To the design office,

We build end-of-line packing machines and want to add a collaborative palletizing robot arm, delivered as one ready station with its own controls. Our buyers are small food and parts packers who stack cartons by hand today. They order from a catalogue and have no robot engineer, so a fitter should have it running in a day. We expect to sell 300 a year at a middling price: cost matters, but downtime matters more.

It lifts cartons of up to 20 kg from the end of a roller conveyor behind it and stacks them on two pallets, one on each side. The smallest carton is 400 x 300 mm and 250 mm high. Pallets measure up to 1,200 x 1,200 mm and are 150 mm high; the finished stack is 1.6 m high, pallet included. We need seven cartons a minute while nobody is near, two shifts a day for ten years, which is about 40,000 hours.

Floor space is short. The pallets may stand no more than 900 mm apart, and the station should weigh under 600 kg. The site gives 230 V single phase, of which we may draw 3.5 kW, and air at 6 bar. Halls are dusty and get splashed: IP54.

People walk up to it without a fence, so ISO 10218 and ISO/TS 15066 apply. The site's own scanner or light curtain must plug in. Some buyers will fit other grippers, so the tool mount must follow ISO 9409-1-50-4-M6.

Our shop mills, turns, welds, cuts and folds sheet, paints and assembles. Within reach we have foundries, forges, moulders, extruders, gear cutters, spring makers, printing bureaus, electronics assemblers and the usual catalogue suppliers.

Regards,
Head of product

**Design reasoning**

**What the far corner of the pallet asks**

1. **Reach: 950 + 800 mm.** The worst carton lies low in the pallet's far corner. With the pallet's edge 400 mm from the base axis, the carton's middle is 1,450 mm out and 600 mm forward. The tool hangs 202 mm beside the base axis, and the wrist axis stands 304 mm above the suction face. With the shoulder at 1,462 mm and the carton's top at 400 mm, shoulder to wrist is √(1,450² + 600² − 202² + 758²) = 1,731 mm. The links give 1,750 mm. At the stack's top, 1,600 mm, they need 1,618 mm.

2. **No lifting column.** A shorter arm on a column would also reach, but it adds a guide, a drive and a pinch point. From this shoulder height one fixed arm covers both ends of the stack.

3. **Five axes.** Cartons stay level, so the wrist needs only pitch and turn. A sixth joint brings over 2 kg of drive parts: 2.1 x 9.81 x 1.75 = 36 N m at the shoulder, over half of what it has in hand. A parallelogram would save a motor but puts moving bars beside people. The links lie side by side, with 60 mm between the tubes.

**Standing between two pallets**

4. **The cabinet is the stand, but its sheet carries no arm.** Big doors interrupt its sides. A 168 x 8 mm steel column inside takes the load to a 20 mm deck. Holding 783 N m, it leans 783,000 x 1,058 / (210,000 x 12.9 million) = 0.0003 rad, or 0.5 mm at full reach, before allowing for its cable window.

5. **Stop rails set the gap.** The shoulder drive sweeps a radius of 370 mm. A rail on each side keeps the pallet at 400 mm, so the pallets stand 800 mm apart.

6. **Feet behind the pallets.** The frame's feet stand 310 mm from the middle. Alone they resist 500 x 9.81 x 0.31 = 1,520 N m, barely over the 1,430 N m estimated at the shoulder in a cycle. Two more feet, on the ends of the pallet guides, move the tipping line at each side to 564 mm from the base axis. The station's weight lies farther forward, but even from the deck's middle the line is 470 mm off: 500 x 9.81 x 0.47 = 2,305 N m.

**Torque at each joint**

7. **Three joint sizes, one layout.** A hollow reducer, frameless motor, spring brake and driver board lie in line in each housing. Large joints serve base and shoulder, a medium one the elbow, small ones both wrists.

| Joint | Needs | Drive gives |
|---|---|---|
| Base | 480 N m peak in the cycle (estimate) | 1,000 N m peak |
| Shoulder | 783 N m held level, 1,430 N m peak in the cycle (estimates) | 6.4 x 165 x 0.8 = 844.8, taken as 844 N m; 1,640 N m peak |
| Elbow | 264 N m held level (estimate) | 3.2 x 131 x 0.8 = 335 N m |
| Wrist pitch | 20 x 4 x 0.43 = 34 N m with a 250 mm high carton, plus the gripper | 44 N m |

   A ratio of 140 at the shoulder would give only 717 N m. The price of 165 is speed: 120°/s is 20 rpm, and 20 x 165 = 3,300 rpm is the motor's limit. The large reducers are rated 900 N m and the medium one 370 N m, so both exceed their drives' rated torque. The shoulder brake holds 12 x 165 = 1,980 N m.

8. **Tubes between cast joints.** The upper arm is 125 x 8 mm and the forearm 100 x 4 mm, both 6061. An estimated swing of 610 N m makes 610,000 / 80,900 = 7.5 MPa at the upper arm's root weld. At FAT 25 that lasts over 70 million cycles; 40,000 hours at seven a minute is 17 million. Life falls with the cube of the stress, so the stress may rise by ∛(70 / 17) = 1.6. A 5 mm wall would carry 610,000 / 54,400 = 11.2 MPa and last 22 million cycles, so its stress could rise only by ∛(22 / 17) = 1.09. That is too little in hand for a weld that holds an arm over people. The thicker wall costs about 2 kg and 10 N m at the shoulder, which keeps 61 N m in hand.

**Holding the carton**

9. **A foam vacuum head, not cups or a clamp.** A clamp needs room between cartons, and a cup that straddles a flap's edge leaks and robs the others. Here 24 cells total 209 cm², so 0.6 bar holds 1,250 N against 20 x (9.81 + 4) = 276 N. Each cell breathes through a 1 mm hole and leaks about 8 l/min when open. All 24 make 192 l/min. The ejector draws 340 l/min, but less as the vacuum deepens, so the hold with some cells open is to be tested; a 400 x 300 mm carton covers them all.

10. **Air outside, power inside.** Power and bus leads run through the hollow joints. The wrist's 12 mm bore can't also take an 8 mm hose and the valve lead, so these run in a 28 mm conduit clipped to the arm. Its last loop takes up the wrists' turn.

**People close by**

11. **Slow unless the site says clear.** Without a clear signal on both guard channels the head stays under 0.25 m/s. Two processors in each joint report to a safety relay that watches speed, zones and force. The vacuum stays on during a stop, so the carton isn't dropped.

**Making 300 a year**

- Base, joint housings and forearm root: A356, sand-cast with one core, then milled. Each is a different shape, so permanent moulds would each serve only 300 parts a year. The base has 1° of draft, and machined faces carry 3 mm of stock.
- Round joint covers, motor cases and tube flanges: turned 6061. Output and tool flanges: turned 7075.
- Arm tubes: sawn, bevelled and welded right through onto spigots. Flange faces, pilots and dowel holes are cut after welding.
- Gripper body: its own extrusion, because the vacuum chamber and screw ribs run its full 316 mm.
- Cabinet: 2 mm sheet, laser-cut and folded. Frame: sawn box section under laser-cut plate.
- Lead clamps: laser-sintered PA12, a few small pieces that need no tool.
- Bought: reducers, motors, brakes, bearings, encoders, seals, ejector, supplies, safety relay, touch screen, switches and feet.

**Putting it together**

1. Weld and coat the frame, pedestal, cabinet and arm tubes.
2. Bolt pedestal and wired back plate to the deck, and lower the cabinet over them.
3. Build each drive on the bench and slide it into its housing from the output end. The board and the output's encoder ring follow from the cover end.
4. Bolt the shoulder drive to the base joint's housing from inside the empty barrel, then fit the base drive.
5. Feed the arm's plug down the column, bolt the base down and mate the plug through the left door.
6. Add upper arm, elbow, forearm and wrists, threading the leads as each goes on.
7. Fit stem, gripper and conduit, set the zeros, test the stop circuit and close the covers.

For service, four screws free a cover. Flats clock the encoder rings and the brake hub, so a new board or brake keeps the joint's zero.

**Check against the brief**

| Target | Verdict |
|---|---|
| 20 kg at full reach | To be tested: with the head level the shoulder needs 783 of 844 N m by calculation, which is close for an estimate; its motor's current is to be measured there with the stops in place, and the driver board's heat in a long hold |
| Far carton; 1.6 m stack; conveyor | Reach met, thinly at the far corner: 1,731 and 1,618 of 1,750 mm, so the pallet must lie against its stops; the conveyor needs 1,248 mm with the carton's middle 1,250 mm behind the base axis and 100 mm to one side, and its top at 1,000 mm, which the buyer must confirm; paths round a full stack to be tested |
| Seven a minute | To be tested; the planned cycle takes 7.3 s, or 8.2 a minute, but lays the carton near the pallet's middle with its top at 900 mm; the times for the low far corner and for taller cartons, which move more gently, must be worked out against the 8.6 s allowed |
| 40,000 hours | To be tested, with the stress at the root weld measured in a full cycle; the weld lasts by calculation, even if the estimated stress proves half as high again; the lives of the forearm's thinner weld, the reducers and the twisting leads are still to be calculated |
| Pallets 900 mm apart at most | Met: 800 mm |
| Under 600 kg | Met: about 500 kg |
| 230 V, 3.5 kW; 6 bar | Power met in the planned cycle, whose axes ask at most 1.7 kW (estimate); at the controller's limit of 3 kW, losses and controls may use up the other 0.5 kW, so that limit is to be tested, as is the air pressure at the ejector |
| IP54 | To be tested |
| ISO 10218, ISO/TS 15066 | Missed until the hard stops are worked out; then to be tested with a loaded arm run against them, and with the force measured at which head and carton strike or pinch; the guard socket is fitted |
| Tool mount | Met: four M6 on a 50 mm circle, 31.5 mm pilot |
| Running in a day | To be tested |
| Middling price | Not costed |
| Little downtime | Not shown: changes of a board, a brake and the shoulder drive are to be timed, and the spares listed |

Trade-offs I accept:

- The shoulder has little torque and no speed in hand. Level at full reach, its motor takes 48 x 783 / 844 = 45 A, which the driver board may bear for minutes only, so the controller must close the brakes when the arm waits there with a carton for over 10 s, a function it doesn't have yet.
- The reducers' hollow bores are a special order, so the supplier must confirm their ratings.
- With the head turned sideways, a load at the suction face asks 20 x 9.81 x 0.304 = 60 N m of the wrist, over its rating. The controller must keep the head level, and accelerate cartons taller than 250 mm more gently, because they hang lower; that too is still to be programmed.
- The base drive must come out before the shoulder drive can.
- The wrist flange and its housing are reamed together and stay a pair.

One thing I don't accept: the axes of the model that follows have no hard stops, and that holds up its release. Base, shoulder and elbow must get stops that halt the loaded arm at full speed, which will cost some of each joint's turn. At the base's 180°/s a carton at full reach moves at 5.5 m/s and alone brings 20 x 5.5² / 2 = 300 J. A buffer that gives 20 mm at the housing's rim would push back with 15,000 N on average, before the arm's own weight is counted. Still to be worked out are the buffers' travel, the lugs, what castings and reducers bear of the blow, and where the stops can stand so that the arm still reaches both pallets and the conveyor.

design.py (build123d, millimetres) builds the pieces and their assembly, and ends with product, the parts list, where each made piece names the folder of its shop programs. Its other words: bodies: what moves as one, the first standing still; joins: how the copies of a body hold; joints: a tree, each at 0 in the pose drawn; after: joints that move first; holds_by: the pair that keeps a setting, or hand, or load; stops: copies that meet at the end of a range; couples: gears, screws, belts and cables; cables: drawn only; order: each copy with the way it comes from, and how far; show: about six seconds of the product at work; yearly: how many are made in a year; spec: the ratings, loads, sizes and flows of such a product; drives: what moves each axis; tools: tool points with their payload; unit: two parts of one bought reducer or screw; tolerances: datums, sizes and fits that matter, by piece. Part 1 of 5:

FILE: design.py
"""Five-axis collaborative carton palletizer on its control cabinet."""

import math
from types import SimpleNamespace as Sizes
from typing import NamedTuple

from build123d import *


# ---------------------------------------------------------------- threads and fits
PITCH = {3: 0.5, 4: 0.7, 5: 0.8, 6: 1, 8: 1.25, 10: 1.5, 16: 2}
TAP_DRILL = {3: 2.5, 4: 3.3, 5: 4.2, 6: 5, 8: 6.8, 10: 8.5, 16: 14}
CLEAR = {3: 3.4, 4: 4.5, 5: 5.5, 6: 6.6, 8: 9, 10: 11, 16: 17.5}
COUNTERBORE = {3: 6, 4: 8, 5: 10, 6: 11, 8: 14, 10: 17}
HEAD = {3: 5.5, 4: 7, 5: 8.5, 6: 10, 8: 13, 10: 16, 16: 24}  # ISO 4762
KEY = {3: 2.5, 4: 3, 5: 4, 6: 5, 8: 6, 10: 8, 16: 14}
NUT = {4: (7, 3.2), 6: (10, 5.2), 16: (24, 14.8)}  # ISO 4032: across flats, height
SINK = 2.24  # ISO 10642: head over thread diameter
PILOT_PLAY, BOND = 0.04, 0.05  # on the diameter: a spigot in its bore, a bonded seat
MILLED_PLAY, BEARING_PRESS = 0.1, 0.012  # a spigot in a housing's milled bore; a ground journal in its bearing, k5
GASKET_T, GASKET_GAP = 1, 0.85  # flat rubber, free and squeezed
LEAD_IN, EDGE_BREAK = 0.5, 0.3  # cut edges that a hand meets are broken so far
RUN_OUT = 3  # pitches of drilled hole under a thread
REAM, PIN_DEPTH = 0.2, 9  # left on the diameter for the reamer; depth of a dowel in a housing
PIN_SLOT = 1  # a dowel beside a close pilot stands in a radial slot, so much longer than wide


class Bolts(NamedTuple):
    """A ring of screws: thread, count, circle, angle of the first, screw length, depth of the tapped hole."""
    m: int
    count: int
    pcd: float
    start: float
    length: float
    depth: float

    @property
    def angles(self):
        return [self.start + k * 360 / self.count for k in range(self.count)]

    @property
    def points(self):
        return [polar(self.pcd / 2, a) for a in self.angles]


def polar(r, angle):
    return r * math.cos(math.radians(angle)), r * math.sin(math.radians(angle))


def grid(x, y):
    return [(i * x, k * y) for i in (-1, 1) for k in (-1, 1)]


# ---------------------------------------------------------------- axes
CABINET_TOP = 1250
SHOULDER_HEIGHT = 212  # J2 above the cabinet's top
UPPER_ARM, FOREARM = 950, 800
UPPER_ARM_OFFSET, FOREARM_OFFSET = 235, 62  # of the tubes, beside J1
BASE_ANGLE, UPPER_ARM_ANGLE, FOREARM_ANGLE, TOOL_ANGLE = 46.5, 45, -29.5, 0
BASE_RANGE = (-136, 224)
JOINT_GAP = 2  # between a housing's rim and the link that it drives

# ---------------------------------------------------------------- joints, three sizes
# Along each joint, z is 0 where the reducer's flange seats and rises toward the cover.
BOARD_T, PLATE_T, BOARD_POST = 1.6, 1.5, 10
RING_T, READ_HEAD, READ_GAP = 6, (6, 10, 3), 0.5  # encoders; each ring stands on a turned shoulder, which gives the gap
RING_SCREW, RING_FLAT, SHAFT_FLATS = (3, 6), 0.4, (0, 90)  # the motor ring's set screw; the flat that clocks a ring; those that drive the brake's hub
RING_EDGE = 0.25  # the chamfer of a ring's bore
WAVE, WAVE_T, LIP = 1.5, 0.5, 1.5  # working height and sheet of the wave washer behind a rotor's bearing
STUD = 6  # of the standoffs
RECESS = 3  # of a driven link, over the reducer's output
CUP_END = 5  # so far behind a wide reducer, the motor case steps down to its jacket
SPIGOT, CORD, CORD_GROOVE = 6, 2, (1.6, 2.7)  # a cover's spigot; its O-ring; the groove's depth and width
PRY, PRY_ANGLES = (10, 3, 1.5), (90, 270)  # notches under a cover's rim: width, depth, height
AIR_GAP = 0.6  # of the motors
LEAD_ANGLE = 90  # where the motor's and the brake's leads come up
STOCK, MOUTH_DEPTH = 3, 28  # machined off the castings; length of the bore behind a cover

INNER_PORT_ANGLE = 240  # the cables from the tube come down to the board here; those from the side port at 0
BRIDGE_ANGLE, HEAD_ANGLE = 135, 205  # where the motor's bridge and the encoders' read heads lie on a board

# The driver boards of J1 to J3 and of the wrists. A port: radius, then the offsets of plus, minus and bus. phases: radius and pitch.
# switches: radii of the low and the high ones, and their pitch. motor_socket: width, length, height. edge: where the board ends on the side port's side.
# outlet: the wrists' fused 48 V, in front of the inner port; only the elbow uses it.
MAIN_BOARD = Sizes(name="Main", d=128, edge=60, hole=38, posts=Bolts(3, 3, 100, 65, 6, 7), post=15, motor_track=39, output_track=23,
                   notch=(14, 20), brake_notch=(8, 14), outer_port=(35, -14, -2, 18), inner_port=(52, 9, -3, -23), outlet=(39.5, 5, 0), switches=(28, 42, 19),
                   phases=(54.5, 15), motor_socket=(10, 42, 10), phase_step=5, brake_lead=53, brake_socket=(36, 290), probe_socket=(57, 75), socket_h=8)
WRIST_BOARD = Sizes(name="Wrist", d=80, edge=38.5, hole=19, posts=Bolts(3, 3, 68, 60, 6, 7), post=15, motor_track=21, output_track=13.5,
                    notch=(10, 14), brake_notch=(6, 8), outer_port=(22, -7, -2, 9.5), inner_port=(24, -9.5, -4.5, 7), switches=(14.8, 22.2, 10.4),
                    phases=(31.2, 10.4), motor_socket=(7, 29, 8), phase_step=2.5, brake_lead=35, brake_socket=(24, 286), socket_h=10)
# Each 48 V core of the main boards has its own right-angle plug, 11 thick and 22 over all, which passes the cable tubes and the gap beside a board.
POWER_SOCKET, POWER_PITCH, POWER_FLOOR = (14, 26, 14), 12, 8  # the floor's height in the socket
POWER_PLUG, POWER_TONGUE, POWER_KEY, POWER_EXIT = 11, 8, 3, (12, 23)  # width; the tongue and its cut corner; reach and height of the lead
# Two like halves clamp the leads on the cable plate, in the inner port's axes. leads: offset and diameter of plus, minus and bus.
CLAMP_R, CLAMP_W, CLAMP_SCREW_Y, CLAMP_SQUEEZE = 25, 9, 17, 0.4
CLAMP_LEADS = {"Large": ((9, 6.5), (-3, 6.5), (-10.5, 4.5)), "Medium": ((5, 3), (0, 3), (-5, 3))}
CLAMP_H, CLAMP_SCREWS = POWER_EXIT[1] - MAIN_BOARD.post - PLATE_T, [(CLAMP_R, k * CLAMP_SCREW_Y) for k in (-1, 1)]
CLINCH_NUT = (6.3, 1.5, 4.25)  # M3: diameter, height, shank
SHROUD = 1.5  # a socket's wall
# A block carries the main bridge's heat to the cover; its sizes are in the bridge's axes.
HEAT_BLOCK, HEAT_BLOCK_AT, HEAT_SCREWS, HEAT_THREAD = (20, 45), 37, [(35, -9.5), (35, 9.5)], 8
HEAT_SPACER, SWITCH_ROOM, HEAT_PAD, HEAT_PAD_GAP = 3, (11, 2.3), 4, 3.4  # under the block; the pad on it, free and squeezed


def joint_size(**sizes):
    """A joint's sizes, with the heights that follow from them."""
    s = Sizes(**sizes)
    s.stack_end = s.stack_z + s.stack
    s.bearing_z = s.stack_end + s.overhang + 3
    s.bearing_end = s.bearing_z + s.bearing[2]
    s.case_end = s.bearing_end + WAVE + LIP
    s.lip_bore = (s.bearing[0] + s.bearing[1]) / 2 + 2
    s.brake_end = s.case_end + s.brake_l
    s.ring_z = s.brake_end + READ_GAP
    s.shaft_start, s.shaft_end = s.body_l + 2, s.ring_z + RING_T
    s.board_z = s.brake_end + BOARD_POST
    s.board_top = s.board_z + BOARD_T
    s.output_ring_z = s.board_top + READ_HEAD[2] + READ_GAP
    s.tube_seat, s.tube_journal = s.tube[0] - 2, s.tube[0] - 3
    s.tube_flat, s.shaft_flat = s.tube_seat / 2 - RING_FLAT, s.shaft_seat / 2 - RING_FLAT
    s.pull_holes = Bolts(3, 2, s.tube_seat + 6, 90, 0, RING_T)
    s.hold_seat = s.case_flange - 0.5 - s.hold_bolts.length
    s.plate_z = s.board_top + s.board.post
    s.block_h = s.back + s.cover - s.skin - HEAT_PAD_GAP - s.board_top - HEAT_SPACER
    s.tube_end = s.plate_z + PLATE_T + 1
    s.link_z = s.rim - JOINT_GAP
    s.seal_z = s.rim + s.seal[2]
    s.flange_bore = (s.flange_d + s.seal[1]) / 2
    s.ring_end = s.case_flange + s.seat_ring
    s.out_seat = s.out_z - s.link_z
    s.lead_r = (s.motor_d + s.stator_bore) / 4
    return s


LARGE = joint_size(
    name="Large", od=222, rim=-38, back=170, cover=12, edge=6, ribs=(8, 12, 6, 3),  # housing and cover; grooves: count, pitch, width, depth
    cover_bolts=Bolts(4, 4, 212, 45, 16, 11), cover_seat=7, grooved_cover=True,
    wall=8, mouth=202, skin=4, seat_ring=22, seal=(180, 210, 8),
    flange_d=208, flange_t=16, body_d=179, body_l=50, out_z=-30, out_d=152, in_d=60, in_z=58, in_bore=38,  # reducer, of the RV-100N's size
    flange_bolts=Bolts(6, 12, 197, 15, 35, 15), out_bolts=Bolts(10, 8, 88, 0, 35, 18), in_bolts=Bolts(5, 6, 50, 0, 12, 9),
    flange_pin=6, out_pin=(8, 28), out_slot=13, out_grip=20,  # dowels; the depth of the output dowel's slot; metal under the output screws' heads
    motor_d=150, stack=25, stack_z=61, overhang=8, stator_bore=116, rotor_bore=98, motor_rim=3.5, slots=24, poles=28, lead_hole=12,
    case_d=185, jacket=163, case_flange=6, bearing=(70, 90, 10), shaft_bore=60, shaft_flange=5, hub_d=68, flat=32.6, lead_way=96,
    brake_d=136, brake_l=22, brake_bolts=Bolts(4, 3, 124, 15, 30, 13), tube=(35, 30), tube_head=42, board=MAIN_BOARD,
    waves=6, wave_free=3,  # the wave washer's waves and its free height
    shaft_seat=65, hold_bolts=Bolts(3, 2, 197, 90, 20, 6))  # the motor ring's seat; two screws hold the motor case on the reducer
MEDIUM = joint_size(
    name="Medium", od=172, rim=-32, back=154, cover=10, edge=4, ribs=(7, 10, 5, 3),
    cover_bolts=Bolts(4, 4, 163, 45, 16, 12.5), cover_seat=5.5, grooved_cover=False,
    wall=7, mouth=152, skin=3, seat_ring=18, seal=(140, 160, 8),
    flange_d=159, flange_t=12, body_d=136, body_l=40.5, out_z=-25, out_d=118, in_d=46, in_z=46.5, in_bore=28,  # reducer, of the RV-42N's size
    flange_bolts=Bolts(5, 12, 150, 15, 30, 15), out_bolts=Bolts(6, 12, 90, 0, 25, 14), in_bolts=Bolts(4, 6, 37, 0, 10, 8),
    flange_pin=5, out_pin=(6, 24), out_slot=9, out_grip=14,
    motor_d=115, stack=25, stack_z=50, overhang=6, stator_bore=87, rotor_bore=72, motor_rim=2.8, slots=24, poles=28, lead_hole=10,
    case_d=141, jacket=122, case_flange=5, bearing=(50, 65, 7), shaft_bore=45, shaft_flange=4, hub_d=49.5, flat=23.85, lead_way=67.5,
    brake_d=112, brake_l=22, brake_bolts=Bolts(4, 3, 100, 15, 30, 10), tube=(26, 21), tube_head=32, board=MAIN_BOARD,
    waves=5, wave_free=2.8,
    shaft_seat=47.5, hold_bolts=Bolts(3, 2, 150, 90, 16, 5))
SMALL = joint_size(
    name="Small", od=105, rim=-25, back=121, cover=8, edge=2, ribs=(5, 8, 4, 2.5),
    cover_bolts=Bolts(3, 4, 98, 45, 10, 7.5), cover_seat=4.5, grooved_cover=True,
    wall=6, mouth=91, skin=2.5, seat_ring=14, seal=(80, 95, 5),
    flange_d=93, flange_t=7, body_d=72, body_l=25.5, out_z=-19, out_d=62, in_d=32, in_z=31.5, in_bore=19,  # reducer
    flange_bolts=Bolts(3, 12, 86, 15, 20, 10.5), out_bolts=Bolts(4, 8, 51, 0, 16, 10), in_bolts=Bolts(3, 6, 24.5, 0, 8, 6.5),
    flange_pin=3, out_pin=(3, 13), out_slot=5, out_grip=8,
    motor_d=70, stack=18, stack_z=35, overhang=5, stator_bore=51, rotor_bore=40, motor_rim=2, slots=18, poles=20, lead_hole=6,
    case_d=78, case_flange=4, bearing=(35, 47, 7), shaft_bore=30.5, shaft_flange=3, hub_d=34.5, flat=16.65, lead_way=41,
    brake_d=76, brake_l=17, brake_bolts=Bolts(3, 3, 62, 15, 25, 9), tube=(17, 12), tube_head=20, board=WRIST_BOARD,
    waves=4, wave_free=2.7,
    shaft_seat=33, hold_bolts=Bolts(3, 2, 85, 90, 10, 4))

# ---------------------------------------------------------------- tubes and their flanges
UPPER_TUBE, FOREARM_TUBE = (125, 8), (100, 4)  # diameter, wall
HUB, TUBE_SPIGOT, FLANGE_PILOT, FLANGE_PIN = 60, 10, 4, 5
ROOT_FLANGE = Sizes(d=170, t=12, blend=12, pilot=130, tube=UPPER_TUBE, bolts=Bolts(6, 12, 152, 15, 16, 12), grip=6)
ELBOW_FLANGE = Sizes(d=156, t=10, blend=12, pilot=120, tube=UPPER_TUBE, bolts=Bolts(5, 12, 141, 15, 16, 12), grip=6)
FOREARM_FLANGE = Sizes(d=143, t=11, blend=4, pilot=100, tube=FOREARM_TUBE, bolts=Bolts(6, 8, 124, 22.5, 16, 13), grip=5)
HUB_WALL, TUBE_PLAY = 7, 1  # inside the tube's bore; on a spigot's diameter, for the raw tube's scatter
# The tubes are butt-welded right through, onto the spigots as backing. A tube's root face stops on a low step, as long as the root gap, which the first pass melts.
ROOT_FACE, ROOT_GAP, TUBE_BEVEL = 1, 3, 30  # the hubs are bevelled at 45 degrees

# ---------------------------------------------------------------- side ports of the housings, along their x
# z: height of the port's axis; face: its end; bore: as machined; window: height and diameter of the cable way; pin: the dowel's angle
# radial: cone-point screws, with the depth of their points in the spigot; dowels: diameter, circle, depth in the housing, length; one dowel is out of step
# axial: screws through the output flange, with grip of metal under their heads; turn: of the output on the port, so that the holes for its screws miss the reducer's seat
SHOULDER_PORT = Sizes(z=38, d=146, face=123, bore=44, depth=5, blend=5, window=(49, 40), axial=Bolts(8, 16, 118, 11.25, 25, 17), grip=10, pin=0, turn=22.5)
UPPER_ARM_PORT = Sizes(z=62, d=170, face=122, bore=ROOT_FLANGE.pilot, depth=5, blend=8, window=(72, 76), flange=ROOT_FLANGE, pin=0)
ELBOW_PORT = Sizes(z=57, d=152, face=95, bore=ELBOW_FLANGE.pilot, depth=5, blend=4, window=(64, 68), flange=ELBOW_FLANGE, pin=180)
FOREARM_PORT = Sizes(z=82, d=143, face=95, bore=FOREARM_FLANGE.pilot, depth=5, blend=5, flange=FOREARM_FLANGE, pin=180)
PITCH_PORT = Sizes(z=45, d=FOREARM_TUBE[0], face=125, bore=86, blend=3, window=(50, 48))
TURN_PORT = Sizes(z=54, d=84, face=68, bore=62, depth=14, blend=3, window=(60, 36), radial=Bolts(6, 8, 84, 22.5, 12, 2.5), inset=7,
                  dowels=(4, 71, 8, 16), dowel_angles=(0, 90, 180, 225))
DRAW, SEAT_PILOT = 0.5, (3, 6)  # a cone's seat lies that much nearer the flange than its screw; the hole under the seat
SCREW_WAY, CROWN_HOLE = 62, 24  # from the shoulder's port into the barrel: the ways of the output's screws, and the threads' holes at the barrel's crown
ROOT_LENGTH, ROOT_FLOOR = 160, 5  # forearm root; the floor lies that far inside its face
WRIST_SKIRT = (102, 8)  # the tool joint's housing is turned down to this diameter, up to that z
TOOL_FLANGE = Sizes(d=63, z=-45, pilot=31.5, pilot_l=6, bolts=Bolts(6, 4, 50, 22.5, 16, 12), pin=6, pin_angle=67.5)  # ISO 9409-1-50-4-M6

# ---------------------------------------------------------------- base
PLATE, PLATE_THICK, PLATE_CORNER = 300, 8, 6
TRIM_LAP, TRIM_T = 4, 1.5  # a rubber trim reaches so far to each side of the plate's edge, and shuts the gap to the top panel
FOOT, FOOT_T, FOOT_CORNER = 208, 26, 16
BASE_D, BASE_WALL, BASE_BLEND, DRAFT = 198, 9, 3, 1
LEAN = math.tan(math.radians(DRAFT))
BASE_BOLTS, BASE_PINS, BASE_PIN, BASE_PIN_DEPTH = grid(85, 85), [(-94, 50), (94, 50)], 8, 12
BASE_SPOT, OUTPUT_SPOT = (26, 2), {10: 20, 6: 14}  # spot faces under the screws' heads
OUTPUT_WASHER = {10: Sizes(bore=10.5, d=18, t=2), 6: Sizes(bore=6.4, d=12, t=1.6)}  # under the output screws that bear on a casting
BOX_W, BOX_H, BOX_WINDOW, BOX_DEPTH, BOX_THREAD = 114, 64, (80, 32, 7), 28, 10  # the terminal box at the base's front
BASE_COVER, BASE_COVER_Z, BASE_COVER_SCREWS = (106, 52, 2), 33, grid(47, 20)

# ---------------------------------------------------------------- conduit
CONDUIT_D, CLIP_HEIGHT, CLIP_FOOT, CLIP_W = 28, 24, 3, 16
CLIP_WALL, CLIP_BAND = 3, (8, 0.7, 270)  # the steel band's width, thickness and angle
CONDUIT_BEND, CLIP_LEAN = 3 * CONDUIT_D, 32  # the base's clip leans, so that the conduit lies flat under the shoulder's sweep
POST_D, LONG_POST, SHORT_POST = 20, 40, 27
POST_AT, WRIST_POST_AT, POST_FLAT = 36, 100, 1.6  # from a flange's face; from J4; depth of the flat that a post stands on
# A bent strip under two of the stem's screws holds the conduit's end. reach: to the bend; tab: from there to the fitting; lean: of the tab, down from level.
BRACKET = Sizes(width=38, t=3, angle=45, reach=80, lean=48, tab=38, fork=38)
FITTING = Sizes(thread=25, bore=19, flats=38, height=26)  # the conduit swivels in it

# ---------------------------------------------------------------- gripper
STEM = Sizes(d=32, length=137, flange=70, t=7, bore=22, spigot=27)
STEM_FOOT, STEM_FOOT_T, RIB_Y = 108, 8, 45
STEM_BOLTS = grid(38, RIB_Y)
GRIPPER_L, GRIPPER_W, GRIPPER_H, FOAM_T = 330, 130, 52, 16
END_CAP_T = 6
GRIPPER_BODY_L = GRIPPER_L - 2 * (END_CAP_T + GASKET_T)
GRIPPER_WALL, GRIPPER_RIB, GRIPPER_BOSS = 4, 17, 14
GRIPPER_EDGE, GRIPPER_GROOVE, TOP_GROOVE_Y = 7, (5, 1.5), 33
CAP_SCREWS = grid(GRIPPER_W / 2 - 8, GRIPPER_H / 2 - 8)
SUCTION = [((i - 3.5) * 39, k * 39) for i in range(8) for k in (-1, 0, 1)]
SUCTION_CELL, SUCTION_HOLE = 30, 1  # 209 cm2 in all; a cell that the carton leaves open leaks 8 l/min through its hole
EJECTOR, EJECTOR_X, VACUUM_PORT = (56, 104, 18), 122, 10
ELBOWS, ELBOW_D, ELBOW_H, ELBOW_REACH = [(8, -16), (8, 16)], 16, 14, 20  # on the ejector, for its lead and its air
ELBOW_NECK = (10, 6, 1)  # their thread: diameter, length, pitch
PORT_RING = 16  # middle diameter of the O-ring under the ejector
EJECTOR_SCREWS = [(EJECTOR_X, -RIB_Y), (EJECTOR_X, RIB_Y)]
STEM_THREAD, EJECTOR_THREAD, CAP_THREAD = 10, 9, 11  # depths in the body

# ---------------------------------------------------------------- cabinet
DECK_TOP, SHEET, BEND_R = 150, 2, 3
HALF_WIDTH, FRONT, REAR, CORNER, WRAP = 230, -1025, 290, 40, 55  # the end panels wrap round the corners
FOLD, SLOPE, FOLD_R, CONSOLE_CORNER = -690, 33, 10, 43
FLOOR_FLANGE, SIDE_FLANGE, REAR_FLANGE = 62, (-950, -310), 160
SIDE_BOLTS, REAR_BOLTS, FLOOR_BOLT_IN, FLOOR_HOLE, RELIEF = (-900, -630, -440), (-90, 90), 48, 11, (4, 3)
TOP_SCREWS, TOP_THREAD = [(x, y) for x in (-195, 195) for y in (-235, -35, 165)], 10
PANEL_HOLE, PANEL_KEY, LATCH_FLATS = 22.3, (3.2, 24.1), 20  # IEC 60947-5-1 hole with its keyway: width, and size over it; across the lock's flats
SCREEN, SCREEN_AT, SCREEN_RIM = (395, 240), 170, 16  # places on the console are measured down its slope
SCREEN_T, SCREEN_DEPTH, GLASS, GLASS_ROOM = 6, 45, (345, 194, 1), 1.5
GLASS_TAPE = (4, 1)  # width and thickness
SCREEN_STUDS = grid(SCREEN[0] / 2 - SCREEN_RIM / 2, SCREEN[1] / 2 - 40)
BUTTONS_AT, BUTTON_X = 352, [86 * k for k in range(-2, 3)]
DOME_LAMPS, DOME_D = [(-140, -510), (140, -510)], 50
ISOLATOR_Z, ISOLATOR = 676, (66, 78)
DOOR_FRONT, DOOR_REAR, DOOR_BOTTOM, DOOR_TOP, DOOR_KNEE = -945, -410, 210, 1188, -655
DOOR_GAP = 3
DOOR_FOLD, PAN_R, PAN_RELIEF = 25, 2, 1  # a door is a pan, with its edges folded inward; each bend stops short of the corner
DOOR_LAP, DOOR_FRAME = 14, 10  # its frame is a pan behind the panel, which reaches so far inside and outside the door's outline
DOOR_SEAL, SEAL_SQUEEZE, CORNER_GAP = (15, 10), 3, 0.3  # the seal's width and free height; between two folds at a welded corner
STIFFENER, STIFFENER_AT = (60, 20, 620), (-640, 570)
HINGE, HINGE_Z, HINGE_SCREWS = (50, 60, 10), (1120, 280), (17, 16)
WELD_NUT = (10, 4, 5)  # DIN 929 M5: across flats, height, thread
HINGE_Y = DOOR_REAR + DOOR_GAP / 2
LATCH, LATCH_AT, LATCH_BARREL, LATCH_NECK, LATCH_SQUARE, CAM_T = (30, 105, 6), (-878, 619), 14, 12, 8, 3
VENT, VENT_CUT, VENT_T, VENT_AT, INLET_Z = 168, 150, 10, (-628, 1016), 300
FAN, FAN_T, FAN_SCREWS, FAN_THREAD, GUARD_T = 120, 38, grid(52.5, 52.5), 13, 1.5
ENTRY_Z, MAINS_X, AIR_X, SENSOR_GLAND_X = 280, 130, -130, (-50, 50)  # in the rear panel
HATCH, HATCH_Z, HATCH_LAP, HATCH_FRAME_T = (330, 310), 470, 25, 4  # over the entries
HATCH_SCREWS = [(i * (HATCH[0] - HATCH_LAP) / 2, k * (HATCH[1] - HATCH_LAP) / 2) for i in (-1, 0, 1) for k in (-1, 0, 1) if i or k]
SIGNAL_SOCKETS, SIGNAL_NECK = [(-130, 680), (-70, 680)], (16, 7, 10)  # for the conveyor and the site's guard, seen from behind; their neck, its flat and its length
CARTON_SENSOR, CARTON_SENSOR_L = (-100, 850), 50  # it looks from the rear panel at the conveyor's end

# ---------------------------------------------------------------- pedestal and floor frame
DECK_T, DECK_HALF, DECK_FRONT, DECK_REAR, DECK_CORNER = 20, 350, -1100, 400, 10
RAIL = (60, 80, 4, 8)  # width, height, wall, corner
RAIL_Z, TIE_Y = DECK_TOP - DECK_T - RAIL[1] / 2, (-210, 210)
FOOT_D, FOOT_PAD, FOOT_INSET = 70, 3, 40  # the feet stay inside the frame's sides
FEET = [(x * (DECK_HALF - FOOT_INSET), y) for x in (-1, 1) for y in (DECK_FRONT + 110, DECK_REAR - 110)]
FOOT_HOLE, WELD_VENT = 20, 8  # in the rails
FOOT_HEX, FOOT_STUD = 35, 150  # from the floor to the top of a foot's hexagon; its thread
GUIDE, GUIDE_L, GUIDE_START = (40, 80, 3, 6), 560, 200  # pallet guides
PALLET_STOP, PALLET_STOP_L = (50, 50, 3, 6), 1300  # along each side; it keeps the pallet 400 from J1, whose shoulder drive sweeps a radius of 370
SENSOR_AT, SENSOR_WINDOW, SENSOR_HOLE = 250, 25, 18.5  # a sensor lies inside each guide and looks at the pallet's corner block
OUTRIGGER, OUTRIGGER_FOOT = (80, 100), 25  # a pad on each guide's end; its foot stands that far behind its middle
OUTRIGGERS = [(x * (GUIDE_START + GUIDE_L - OUTRIGGER[0] / 2), DECK_REAR + GUIDE[3] + OUTRIGGER[1] / 2) for x in (-1, 1)]
COLUMN, COLUMN_WALL, COLUMN_WINDOW = 168, 8, (1020, 70)  # the arm's plug passes the window
PEDESTAL_FOOT, PEDESTAL_BOLTS = 340, Bolts(16, 8, 290, 22.5, 40, DECK_T)
HEAD_HALF, HEAD_FRONT, HEAD_REAR, CABLE_HOLE, SLEEVE_D = 210, -270, 210, 70, 32
EARTH_Z, DOOR_EARTH_Y, PANEL_EARTH_Y, FOOT_EARTH_Y = 900, -470, -320, -125  # the earth studs
STUD_FLANGE, STUD_L, LUG = (14, 2), 16, (24, 1, 3)  # a stud's contact flange and length; a lug's reach, thickness and barrel radius
HEAD_TOP = CABINET_TOP - SHEET
COLUMN_L = HEAD_TOP - DECK_TOP - 2 * DECK_T

# ---------------------------------------------------------------- back plate
BACK_PLATE, BACK_PLATE_Y, BACK_T, BACK_R, BACK_FOOT = (480, 760), -660, 4, 4, 130
BACK_BOLTS = [(x, y) for x in (-28, -112) for y in (-205, 205)]
GUSSET, GUSSET_TOE, GUSSET_Y = (120, 700), 15, (-228, 228)
DIN_RAIL, DIN_RAIL_Z, DIN_SCREWS = (440, 35, 7.5), 650, (-210, 210)  # EN 60715
# Units on the rail: place along it, width, height, depth.
BREAKER, CONTACTOR, SAFETY_RELAY = (-184, 36, 82, 70), (-142, 45, 86, 92), (-96, 45, 100, 112)
LOGIC_SUPPLY, CONTROLLER, TERMINALS = (-40, 63, 125, 113), (55, 105, 130, 90), (155, 70, 60, 48)
FUSES = (205, 25, 62, 60)
# Units on screws: side of the plate, place along it, height, then width, height, depth.
DRIVE_SUPPLY, MAINS_FILTER, CHOPPER = (1, 0, 300, 178, 278, 64), (1, -175, 380, 70, 110, 45), (1, 170, 330, 80, 220, 50)
AIR_UNIT, VALVE = (-1, 110, 300, 50, 150, 60), (-1, 110, 520, 26, 100, 50)
RELEASE_UNIT = (-1, -95, 330, 150, 180, 70)
# A hat-shaped panel over the release unit, behind the locked left door, carries a button for each brake and their key switch.
RELEASE_PANEL, RELEASE_FOOT, RELEASE_AT = (170, 100, 80), 24, (-85, 540)  # width, height, depth; its feet; its place on the plate
*RELEASE_BUTTONS, RELEASE_KEY = [(50 * i, 25 * k) for k in (1, -1) for i in (-1, 0, 1)]
RELEASE_SCREWS = grid(RELEASE_PANEL[0] / 2 + 14, 35)
SCREWED_UNITS, EAR = (DRIVE_SUPPLY, MAINS_FILTER, CHOPPER, AIR_UNIT, VALVE, RELEASE_UNIT), 14
SOCKET_TAB = (80, 90)  # stands on the plate's rear corner and carries the arm's socket
SOCKET_AT = ((BACK_PLATE[0] - SOCKET_TAB[0]) / 2, BACK_PLATE[1] + SOCKET_TAB[1] / 2)
CONNECTOR = Sizes(d=48, flange=66, t=3, bolts=Bolts(4, 4, 74, 45, 8, BACK_T), socket=14, plug=30, tail=24)

# ---------------------------------------------------------------- sizes that follow
BASE_Z = HEAD_TOP + PLATE_THICK
J1_SEAT = CABINET_TOP + SHOULDER_HEIGHT - SHOULDER_PORT.z
J2_SEAT = UPPER_ARM_OFFSET - UPPER_ARM_PORT.z
J3_SEAT = UPPER_ARM_OFFSET - ELBOW_PORT.z
J4_SEAT = FOREARM_OFFSET + PITCH_PORT.z
TOOL_OFFSET = J4_SEAT - SMALL.link_z + TURN_PORT.face
BASE_H = J1_SEAT + LARGE.link_z - BASE_Z
UPPER_TUBE_START = UPPER_ARM_PORT.face + HUB
UPPER_TUBE_L = UPPER_ARM - ELBOW_PORT.face - HUB - UPPER_TUBE_START
FOREARM_TUBE_START = FOREARM_PORT.face + HUB
FOREARM_TUBE_L = FOREARM - PITCH_PORT.face - FOREARM_TUBE_START
CONDUIT_X = CONDUIT_BEND * (1 - math.cos(math.radians(CLIP_LEAN)))
CONDUIT_Y = -(FOOT / 2 + GASKET_GAP + BASE_COVER[2] + CLIP_HEIGHT)
INNER_FOLD = FOLD + SHEET * math.tan(math.radians(SLOPE / 2))
CONSOLE = Plane((0, FOLD, CABINET_TOP), x_dir=(1, 0, 0), z_dir=(0, *polar(1, 90 + SLOPE)))
CONSOLE_L = (INNER_FOLD - FRONT) / math.cos(math.radians(SLOPE)) + INNER_FOLD - FOLD
DOOR_X = HALF_WIDTH + SHEET
SEAL_X = DOOR_X - DOOR_FOLD - DOOR_SEAL[1] + SEAL_SQUEEZE
FRAME_X = SEAL_X - SHEET
FRAME_DEPTH = HALF_WIDTH - SHEET - FRAME_X
ALL_FEET = FEET + [(x, y + OUTRIGGER_FOOT) for x, y in OUTRIGGERS]
UP, DOWN = (Align.CENTER, Align.CENTER, Align.MIN), (Align.CENTER, Align.CENTER, Align.MAX)


# ================================================================ sketches and holes
def outline(points, plane=Plane.XY):
    """A polygon. A third number at a corner is its chamfer, or its radius if negative."""
    with BuildSketch() as sketch:
        Polygon(*[p[:2] for p in points], align=None)
        for x, y, size in (p for p in points if len(p) == 3):
            corner = sketch.vertices().sort_by_distance((x, y, 0))[0]
            chamfer(corner, size) if size > 0 else fillet(corner, -size)
    return plane * sketch.sketch


def section(*points):
    """The half section of a round piece, from (diameter, z) corners."""
    return outline([(p[0] / 2, *p[1:]) for p in points], Plane.XZ)


def band(inner, outer, z0, z1):
    """The half section of a plain ring."""
    return section((inner, z0), (outer, z0), (outer, z1), (inner, z1))


def on(plane, points):
    return [plane.location * Pos(*p) for p in points]


def top_face(z):
    return Plane.XY.offset(z)


def flipped(points, z):
    """Places on a face that looks down."""
    return [Pos(*p, z) * Rot(180, 0, 0) for p in points]


def drill(places, d, depth):
    with Locations(*places):
        Cylinder(d / 2, depth, align=DOWN, mode=Mode.SUBTRACT)


def tap(places, m, depth):
    """Blind threads, with the drilled hole under them."""
    drill(places, m, depth)
    drill(places, TAP_DRILL[m], depth + RUN_OUT * PITCH[m])


def ream(places, d, depth):
    """Blind dowel holes, with the drilled hole under them."""
    drill(places, d, depth)
    drill(places, d - REAM, depth + 1)


def countersink(places, m):
    """For heads that lie flush with the places."""
    with Locations(*[place * Pos(0, 0, 2) for place in places]):
        Cone(0, SINK * m / 2 + 2, SINK * m / 2 + 2, align=DOWN, mode=Mode.SUBTRACT)


def port_face(port, x=None):
    """The end of a housing's side port; its x runs along the housing's y."""
    return Plane((port.face if x is None else x, 0, port.z), x_dir=(0, 1, 0), z_dir=(1, 0, 0))


def radial(bolts, d, z):
    """Places round a cylinder of diameter d at height z, looking outward."""
    return [Rot(0, 0, a) * Pos(d / 2, 0, z) * Rot(0, 90, 0) for a in bolts.angles]


def port_screws(port, d):
    """Places on the axes of a port's radial screws, at the diameter d."""
    return [port_face(port).location * p for p in radial(port.radial, d, -port.inset)]


def port_dowels(port):
    return [polar(port.dowels[1] / 2, angle) for angle in port.dowel_angles]


def cone_seats(s, port):
    """Places and diameter of the seats in an output flange's spigot."""
    return radial(port.radial, port.bore, s.link_z - port.inset + DRAW), 2 * (port.radial.depth + port.radial.m / 8 + DRAW)


def cut_pin_slot(plane, r, angle, d, depth):
    """The pilot centres, and the dowel's slot sets only the angle; it goes down from the plane."""
    with BuildSketch(plane, mode=Mode.PRIVATE) as slot:
        with PolarLocations(r, 1, angle):
            SlotCenterToCenter(PIN_SLOT, d)
    extrude(plane * slot.sketch_local, -depth, mode=Mode.SUBTRACT)


def cut_output_slot(s, seat):
    """In the seat for a reducer's output."""
    d, r = s.out_pin
    cut_pin_slot(seat, r, 0, d, s.out_slot)


def cut_slots(places, width, z0, z1):
    """Round-ended slots that end at the places and run out along their x."""
    with BuildSketch(top_face(z0), mode=Mode.PRIVATE) as slots:
        with Locations(*[place * Pos(width, 0) for place in places]):
            SlotCenterToCenter(width, width)
    extrude(slots.sketch, z1 - z0, mode=Mode.SUBTRACT)


# ================================================================ housings, sand-cast
def housing_skin(od, z0, z1, port, reach):
    """The outside of a T-shaped housing: a barrel, a side port and the blend between them."""
    with BuildPart() as skin:
        with Locations((0, 0, z0 - port.d / 2)):
            Cylinder(od / 2, z1 - z0 + port.d, rotation=(0, 0, 180), align=UP)
        with BuildSketch(port_face(port, 0)):
            Circle(port.d / 2)
        extrude(amount=reach)
        fillet([e for e in skin.edges() if e.geom_type == GeomType.BSPLINE], port.blend)
        with Locations((0, 0, z0)):
            Box(4 * od, 4 * od, z1 - z0, align=UP, mode=Mode.INTERSECT)
    return skin.part


def housing_room(s, port, prints):
    """What the core leaves hollow: the barrel's room, the port's room and the cable way between them."""
    front, ring, main, mouth = s.flange_bore - 2 * STOCK, s.case_d - 2 * STOCK, s.od - 2 * s.wall, s.mouth - 2 * STOCK
    with BuildPart() as room:
        with BuildSketch(port_face(port, 0)):
            Circle(port.bore / 2 - STOCK)
        extrude(amount=port.face + prints)
        with Locations((0, 0, port.z)):
            Cylinder(s.od / 2, 2 * port.d, rotation=(0, 0, 180), mode=Mode.SUBTRACT)
        fillet([e for e in room.edges() if e.geom_type == GeomType.BSPLINE], 3)
        with BuildSketch(Plane.YZ):
            with Locations((0, port.window[0])):
                Circle(port.window[1] / 2)
        extrude(amount=s.od / 2 + 4)
        revolve(section((0, s.rim - prints), (front, s.rim - prints), (front, s.case_flange - STOCK, -3), (ring, s.case_flange - STOCK),
                        (ring, s.ring_end), (main, s.ring_end, -4), (main, s.back - MOUTH_DEPTH), (mouth, s.back - MOUTH_DEPTH + 10), (mouth, s.back + prints), (0, s.back + prints)), Axis.Z)
    return room.part


def grooves(s):
    """Cooling grooves opposite the port: y and the x of the floor of each."""
    count, pitch, _, depth = s.ribs
    return [(y, depth - math.sqrt(s.od ** 2 / 4 - y * y)) for y in ((k - (count - 1) / 2) * pitch for k in range(count))]


def cut_cover_seat(s, back):
    revolve(section((0, back - MOUTH_DEPTH), (s.mouth, back - MOUTH_DEPTH), (s.mouth, back - 1), (s.mouth + 2, back), (0, back)), Axis.Z, mode=Mode.SUBTRACT)
    tap(on(top_face(back), s.cover_bolts.points), s.cover_bolts.m, s.cover_bolts.depth)


def cut_port_bore(port):
    face = port_face(port)
    revolve(face.location * section((0, -port.depth), (port.bore, -port.depth), (port.bore, -LEAD_IN), (port.bore + 2 * LEAD_IN, 0), (0, 0)),
            Axis(face.origin, face.z_dir), mode=Mode.SUBTRACT)


def port_bolts(port):
    return port.axial if hasattr(port, "axial") else port.flange.bolts


def cut_flange_holes(port):
    bolts = port_bolts(port)
    tap(on(port_face(port), bolts.points), bolts.m, bolts.depth)
    ream(on(port_face(port), [polar(bolts.pcd / 2, port.pin)]), FLANGE_PIN, PIN_DEPTH)


def joint_housing(s, port, reach=None):
    """A housing with the seats for its lip seal, drive and cover, and with its cooling grooves."""
    with BuildPart() as housing:
        add(housing_skin(s.od, s.rim, s.back, port, reach or port.face))
        add(housing_room(s, port, 20), mode=Mode.SUBTRACT)
        revolve(section((0, s.rim), (s.seal[1] + 2 * LEAD_IN, s.rim), (s.seal[1], s.rim + LEAD_IN), (s.seal[1], s.seal_z), (s.flange_bore, s.seal_z), (s.flange_bore, s.case_flange),
                        (s.case_d, s.case_flange, LEAD_IN), (s.case_d, s.ring_end), (0, s.ring_end)), Axis.Z, mode=Mode.SUBTRACT)
        tap(flipped(s.flange_bolts.points, s.case_flange), s.flange_bolts.m, s.flange_bolts.depth)
        ream(flipped([(s.flange_bolts.pcd / 2, 0)], s.case_flange), s.flange_pin, PIN_DEPTH)
        cut_cover_seat(s, s.back)
        with Locations(*[(x, y, (s.rim + s.back) / 2) for y, x in grooves(s)]):
            Box(20, s.ribs[2], s.back - s.rim + 2, align=(Align.MAX, Align.CENTER, Align.CENTER), mode=Mode.SUBTRACT)
    return housing.part


def socket_housing(s, port):
    """A housing whose port takes the previous joint's output flange: radial cone-point screws draw it onto the port's face, and dowels key it there."""
    d, _, depth, _ = port.dowels
    with BuildPart() as housing:
        add(joint_housing(s, port))
        cut_port_bore(port)
        drill(port_screws(port, port.d), port.radial.m, (port.d - port.bore) / 2 + 2)
        ream(on(port_face(port), port_dowels(port)), d, depth)
    return housing.part


def flanged_housing(s, port):
    """A housing whose port takes a bolted flange."""
    with BuildPart() as housing:
        add(joint_housing(s, port))
        cut_port_bore(port)
        cut_flange_holes(port)
    return housing.part


def shoulder_screw_ways():
    """Where the screws of the shoulder's output pass through the port; they are driven from inside the empty barrel."""
    bolts = LARGE.out_bolts
    return [port_face(SHOULDER_PORT).location * Rot(0, 0, angle + SHOULDER_PORT.turn) * Pos(-bolts.pcd / 2, 0) for angle in bolts.angles]


def shoulder_crown_holes():
    """The four threads of the port that lie nearest the barrel's crown; they are drilled right through."""
    return sorted(on(port_face(SHOULDER_PORT), SHOULDER_PORT.axial.points), key=lambda place: abs(place.position.Y))[:4]


def make_shoulder_housing():
    with BuildPart() as housing:
        add(flanged_housing(LARGE, SHOULDER_PORT))
        drill(shoulder_screw_ways(), COUNTERBORE[LARGE.out_bolts.m], SCREW_WAY)
        drill(shoulder_crown_holes(), TAP_DRILL[SHOULDER_PORT.axial.m], CROWN_HOLE)
    return housing.part


def make_upper_arm_housing():
    return flanged_housing(LARGE, UPPER_ARM_PORT)


def make_elbow_housing():
    return flanged_housing(MEDIUM, ELBOW_PORT)


def weld_shoulder(tube_d, wall, z):
    """The corners of a hub from its bevel down to its spigot; the tube starts at z."""
    root = tube_d - 2 * (wall - ROOT_FACE)
    return (tube_d, z - ROOT_GAP - wall + ROOT_FACE), (root, z - ROOT_GAP), (root, z), (tube_d - 2 * wall - TUBE_PLAY, z)


def make_wrist_pitch_housing():
    port, (tube_d, wall) = PITCH_PORT, FOREARM_TUBE
    face, (edge, *shoulder) = port_face(port), weld_shoulder(tube_d, wall, 0)
    with BuildPart() as housing:
        add(joint_housing(SMALL, port, port.face + TUBE_SPIGOT))
        revolve(face.location * section((tube_d + 2, edge[1] - 1), *shoulder, (shoulder[-1][0], TUBE_SPIGOT), (tube_d + 2, TUBE_SPIGOT)),  # bevel and spigot for the tube
                Axis(face.origin, face.z_dir), mode=Mode.SUBTRACT)
        cut_post_seat(Pos(WRIST_POST_AT, tube_d / 2 - POST_FLAT, port.z) * Rot(-90, 0, 0))
    return housing.part


def make_wrist_turn_housing():
    with BuildPart() as housing:
        add(socket_housing(SMALL, TURN_PORT))
        revolve(band(WRIST_SKIRT[0], SMALL.od + 20, SMALL.rim, WRIST_SKIRT[1]), Axis.Z, mode=Mode.SUBTRACT)
    return housing.part


def cut_post_seat(place):
    """A flat and a thread for a conduit post."""
    drill([place * Pos(0, 0, 5)], POST_D + 1, 5)
    drill([place], 6, 14)


def forearm_root_room(prints):
    main, mouth = MEDIUM.od - 2 * MEDIUM.wall, MEDIUM.mouth - 2 * STOCK
    with BuildPart() as room:
        revolve(section((0, ROOT_FLOOR + STOCK), (main, ROOT_FLOOR + STOCK, -6), (main, ROOT_LENGTH - MOUTH_DEPTH), (mouth, ROOT_LENGTH - MOUTH_DEPTH + 10),
                        (mouth, ROOT_LENGTH + prints), (0, ROOT_LENGTH + prints)), Axis.Z)
        with BuildSketch(port_face(FOREARM_PORT, 0)):
            Circle(FOREARM_PORT.bore / 2 - STOCK)
        extrude(amount=FOREARM_PORT.face + prints)
    return room.part

def make_forearm_root():
    """Its z runs away from the elbow, from the face that stands beside the elbow's rim."""
    s, bolts = MEDIUM, MEDIUM.out_bolts
    seat = -s.out_seat
    with BuildPart() as root:
        add(housing_skin(s.od, 0, ROOT_LENGTH, FOREARM_PORT, FOREARM_PORT.face))
        revolve(section((0, seat), (s.out_d, seat), (s.out_d, seat - RECESS, LEAD_IN), (s.seal[0], seat - RECESS, 1), (s.seal[0], 0), (0, 0)), Axis.Z)
        add(forearm_root_room(20), mode=Mode.SUBTRACT)
        drill(on(top_face(ROOT_FLOOR + STOCK), [(0, 0)]), s.tube[0], 30)
        drill(on(top_face(ROOT_FLOOR + STOCK), bolts.points), CLEAR[bolts.m], 30)
        drill(on(top_face(ROOT_FLOOR + STOCK), bolts.points), OUTPUT_SPOT[bolts.m], ROOT_FLOOR + STOCK - seat - s.out_grip)  # spot faces
        drill(on(top_face(ROOT_FLOOR + STOCK), [(s.out_pin[1], 0)]), s.out_pin[0] - REAM, 30)
        cut_output_slot(s, Plane((0, 0, seat), x_dir=(1, 0, 0), z_dir=(0, 0, -1)))
        cut_cover_seat(s, ROOT_LENGTH)
        cut_port_bore(FOREARM_PORT)
        cut_flange_holes(FOREARM_PORT)
    return root.part


def base_skin(stock=0):
    """The base's outside as it leaves the sand; z is 0 on the mounting plate."""
    grow = 2 * LEAN * stock
    with BuildPart() as base:
        with BuildSketch(top_face(-stock)):  # foot
            RectangleRounded(FOOT + grow, FOOT + grow, FOOT_CORNER)
        extrude(amount=FOOT_T + stock, taper=DRAFT)
        with BuildSketch(top_face(-stock)):  # terminal box
            with Locations((0, -(FOOT / 2 + STOCK) / 2)):
                RectangleRounded(BOX_W + grow, FOOT / 2 + STOCK + grow, 5)
        extrude(amount=BOX_H + stock, taper=DRAFT)
        revolve(section((0, -stock), (BASE_D + grow, -stock), (BASE_D - 2 * LEAN * BASE_H - grow, BASE_H + stock), (0, BASE_H + stock)), Axis.Z)
        fillet(base.edges(Select.NEW), BASE_BLEND)
    return base.part


def base_room(prints):
    roof, d = BASE_H + LARGE.out_seat - LARGE.out_grip - STOCK, BASE_D - 2 * BASE_WALL
    return turned((0, -prints), (d, -prints), (d, 0), (d - 4 * LEAN * roof, roof, -8), (0, roof))


def make_base():
    s, bolts = LARGE, LARGE.out_bolts
    seat = BASE_H + s.out_seat
    front = Plane((0, -FOOT / 2, BASE_COVER_Z), x_dir=(1, 0, 0), z_dir=(0, -1, 0))
    with BuildPart() as base:
        add(base_skin())
        add(base_room(20), mode=Mode.SUBTRACT)
        revolve(section((0, BASE_H), (s.seal[0], BASE_H), (s.seal[0], seat + RECESS, 1), (s.out_d, seat + RECESS, LEAD_IN), (s.out_d, seat), (0, seat)), Axis.Z)
        drill(on(top_face(seat), [(0, 0)]), s.tube[0], 30)
        drill(on(top_face(seat), bolts.points), CLEAR[bolts.m], 30)
        drill(flipped(bolts.points, seat - s.out_grip - STOCK), OUTPUT_SPOT[bolts.m], STOCK)  # spot faces
        drill(on(top_face(seat), [(s.out_pin[1], 0)]), s.out_pin[0] - REAM, 30)
        cut_output_slot(s, top_face(seat))
        drill(on(top_face(FOOT_T), BASE_BOLTS), CLEAR[16], FOOT_T)
        drill(on(top_face(FOOT_T), BASE_BOLTS), *BASE_SPOT)
        ream(flipped(BASE_PINS, 0), BASE_PIN, BASE_PIN_DEPTH + 1)
        with BuildSketch(front):  # the box's face is milled flat for its cover
            Rectangle(2 * BOX_W, 4 * BOX_H)
        extrude(amount=10, mode=Mode.SUBTRACT)
        with BuildSketch(front):
            RectangleRounded(*BOX_WINDOW)
        extrude(amount=-BOX_DEPTH, mode=Mode.SUBTRACT)
        tap(on(front, BASE_COVER_SCREWS), 4, BOX_THREAD)
    return base.part


def box_lid(thickness, opening):
    with BuildPart() as lid:
        with BuildSketch():
            RectangleRounded(*BASE_COVER[:2], 4)
            with Locations(*BASE_COVER_SCREWS):
                Circle(CLEAR[4] / 2, mode=Mode.SUBTRACT)
            add(opening, mode=Mode.SUBTRACT)
        extrude(amount=thickness)
    return lid.part


def make_base_cover():
    return box_lid(BASE_COVER[2], Circle(CLEAR[6] / 2))


def make_base_gasket():
    return box_lid(GASKET_T, RectangleRounded(*BOX_WINDOW))


# ================================================================ covers, tubes and flanges
def cover_notches(s):
    """The inner ends of the notches for the screws' heads, of those for a lever, and of the cooling grooves."""
    bolts = s.cover_bolts
    return ([Rot(0, 0, angle) * Pos(bolts.pcd / 2 - COUNTERBORE[bolts.m] / 2, 0) for angle in bolts.angles],
            [Rot(0, 0, angle) * Pos(s.od / 2 - PRY[1], 0) for angle in PRY_ANGLES],
            [Pos(x, y) * Rot(0, 0, 180) for y, x in grooves(s)])


def cover(s):
    """z is 0 on the housing's back."""
    spigot, (depth, width), bolts = s.mouth - 0.1, CORD_GROOVE, s.cover_bolts
    groove, room, z = s.mouth - 2 * depth, s.mouth - 8, -(SPIGOT - width) / 2
    heads, levers, ribs = cover_notches(s)
    with BuildPart() as lid:
        revolve(section((0, s.cover - s.skin), (room, s.cover - s.skin, -1), (room, -SPIGOT, 1), (spigot, -SPIGOT, LEAD_IN), (spigot, z - width), (groove, z - width), (groove, z),
                        (spigot, z), (spigot, 0), (s.od, 0, LEAD_IN), (s.od, s.cover, -s.edge), (0, s.cover)), Axis.Z)
        drill(on(top_face(s.cover), bolts.points), CLEAR[bolts.m], s.cover)
        cut_slots(heads, COUNTERBORE[bolts.m], s.cover_seat, s.cover)
        cut_slots(levers, PRY[0], 0, PRY[2])
        if s.grooved_cover:
            cut_slots(ribs, s.ribs[2], 0, s.cover)
    return lid.part


def make_large_cover():
    return cover(LARGE)


def make_medium_cover():
    return cover(MEDIUM)


def make_small_cover():
    return cover(SMALL)


def tube_flange(f, to_skim=0):
    """z runs into the tube, from the face that bears on the housing; a conduit post stands at +y. Face, pilot and dowel hole are finished after welding."""
    tube_d, wall = f.tube
    pilot, spigot, bore = f.pilot - MILLED_PLAY + 2 * to_skim, tube_d - 2 * wall - TUBE_PLAY, tube_d - 2 * (wall + HUB_WALL)
    with BuildPart() as flange:
        revolve(section((bore, -FLANGE_PILOT, 1), (pilot, -FLANGE_PILOT, LEAD_IN), (pilot, -to_skim), (f.d, -to_skim, LEAD_IN), (f.d, f.t, -2), (tube_d, f.t, -f.blend),
                        *weld_shoulder(tube_d, wall, HUB), (spigot, HUB + TUBE_SPIGOT, 1), (bore, HUB + TUBE_SPIGOT, 1)), Axis.Z)
        drill(on(top_face(f.grip), f.bolts.points), CLEAR[f.bolts.m], f.grip)
        drill(on(top_face(HUB), f.bolts.points), COUNTERBORE[f.bolts.m], HUB - f.grip)
        ream(flipped([(0, f.bolts.pcd / 2)], 0), FLANGE_PIN, f.t - 4)
        cut_post_seat(Pos(0, tube_d / 2 - POST_FLAT, POST_AT) * Rot(-90, 0, 0))
    return flange.part


def make_root_flange():
    return tube_flange(ROOT_FLANGE)


def make_elbow_flange():
    return tube_flange(ELBOW_FLANGE)


def make_forearm_flange():
    return tube_flange(FOREARM_FLANGE)


def tube(d, wall, length):
    with BuildPart() as cut:
        with BuildSketch():
            Circle(d / 2)
            Circle(d / 2 - wall, mode=Mode.SUBTRACT)
        extrude(amount=length)
    return cut.part


def bevel_length(wall):
    return (wall - ROOT_FACE) * math.tan(math.radians(TUBE_BEVEL))


def bevelled_tube(d, wall, length):
    bore, root, bevel = d - 2 * wall, d - 2 * (wall - ROOT_FACE), bevel_length(wall)
    with BuildPart() as cut:
        revolve(section((bore, 0), (root, 0), (d, bevel), (d, length - bevel), (root, length), (bore, length)), Axis.Z)
    return cut.part


def weld_seam(d, wall):
    """The filler in a tube's groove, dressed flush; the tube starts at z = 0."""
    return turned(*weld_shoulder(d, wall, 0)[:3], (d, bevel_length(wall)))


def make_upper_arm_tube():
    return bevelled_tube(*UPPER_TUBE, UPPER_TUBE_L)


def make_forearm_tube():
    return bevelled_tube(*FOREARM_TUBE, FOREARM_TUBE_L)


def cut_output_holes(s, end):
    """The screws and the dowel that hold a flange on the reducer's output, from the flange's end."""
    bolts = s.out_bolts
    drill(flipped(bolts.points, end), CLEAR[bolts.m], s.out_z - end)
    drill(flipped(bolts.points, end), COUNTERBORE[bolts.m], s.out_z - s.out_grip - end)
    drill(flipped([(s.out_pin[1], 0)], end), s.out_pin[0] - REAM, s.out_z - end)
    cut_output_slot(s, top_face(s.out_z))


def output_flange(s, port):
    """It carries a joint in the port of the housing before it."""
    end, spigot, bore = s.link_z - port.depth + 1, port.bore - MILLED_PLAY, s.tube[1]
    seats, seat_d = cone_seats(s, port)
    with BuildPart() as flange:
        revolve(section((bore, end, -2), (spigot, end, 1), (spigot, s.link_z), (s.seal[0], s.link_z, LEAD_IN), (s.seal[0], s.out_z + RECESS, 1),
                        (s.out_d, s.out_z + RECESS, LEAD_IN), (s.out_d, s.out_z), (bore, s.out_z)), Axis.Z)
        cut_output_holes(s, end)
        drill(flipped(port_dowels(port), s.link_z), port.dowels[0], s.out_seat + RECESS)
        drill(seats, *SEAT_PILOT)
        with Locations(*seats):
            Cone(0, seat_d / 2, seat_d / 2, align=DOWN, mode=Mode.SUBTRACT)
    return flange.part


def shoulder_flange_pin():
    return polar(SHOULDER_PORT.axial.pcd / 2, SHOULDER_PORT.pin - SHOULDER_PORT.turn)


def make_shoulder_flange():
    """It is screwed to the port from the reducer's side, and to the reducer's output from the port's side."""
    s, port, bolts = LARGE, SHOULDER_PORT, SHOULDER_PORT.axial
    face, pilot, bore = port.face - J2_SEAT, port.bore - MILLED_PLAY, s.tube[1]
    with BuildPart() as flange:
        revolve(section((bore, face - FLANGE_PILOT, -3), (pilot, face - FLANGE_PILOT, LEAD_IN), (pilot, face), (port.d, face, LEAD_IN), (port.d, s.link_z, -1), (s.seal[0], s.link_z, LEAD_IN),
                        (s.seal[0], s.out_z + RECESS, 1), (s.out_d, s.out_z + RECESS, LEAD_IN), (s.out_d, s.out_z), (bore, s.out_z)), Axis.Z)
        drill(flipped(s.out_bolts.points, face), CLEAR[s.out_bolts.m], s.out_grip)
        drill(flipped([(s.out_pin[1], 0)], face), s.out_pin[0] - REAM, s.out_grip)
        cut_output_slot(s, top_face(s.out_z))
        drill(flipped(bolts.points, face), CLEAR[bolts.m], port.grip)
        drill(on(top_face(s.out_z), bolts.points), COUNTERBORE[bolts.m], s.out_grip - port.grip)
        ream(flipped([shoulder_flange_pin()], face), FLANGE_PIN, port.grip - 3)
    return flange.part


def make_wrist_flange():
    return output_flange(SMALL, TURN_PORT)


def make_tool_flange():
    s, f = SMALL, TOOL_FLANGE  # ISO 9409-1-50-4-M6
    with BuildPart() as flange:
        revolve(section((s.tube[1], f.z + f.pilot_l), (f.pilot, f.z + f.pilot_l), (f.pilot, f.z, LEAD_IN), (f.d, f.z, LEAD_IN), (f.d, s.link_z, -1), (s.seal[0], s.link_z, LEAD_IN),
                        (s.seal[0], s.out_z + RECESS, 1), (s.out_d, s.out_z + RECESS, LEAD_IN), (s.out_d, s.out_z), (s.tube[1], s.out_z)), Axis.Z)
        cut_output_holes(s, f.z)
        tap(flipped(f.bolts.points, f.z), f.bolts.m, f.bolts.depth)
        ream(flipped([polar(f.bolts.pcd / 2, f.pin_angle)], f.z), f.pin, PIN_DEPTH)
    return flange.part


def conduit_post(length):
    with BuildPart() as post:
        revolve(section((CLEAR[6], 0), (POST_D, 0, LEAD_IN), (POST_D, length, LEAD_IN), (CLEAR[6], length)), Axis.Z)
    return post.part


def make_long_post():
    return conduit_post(LONG_POST)
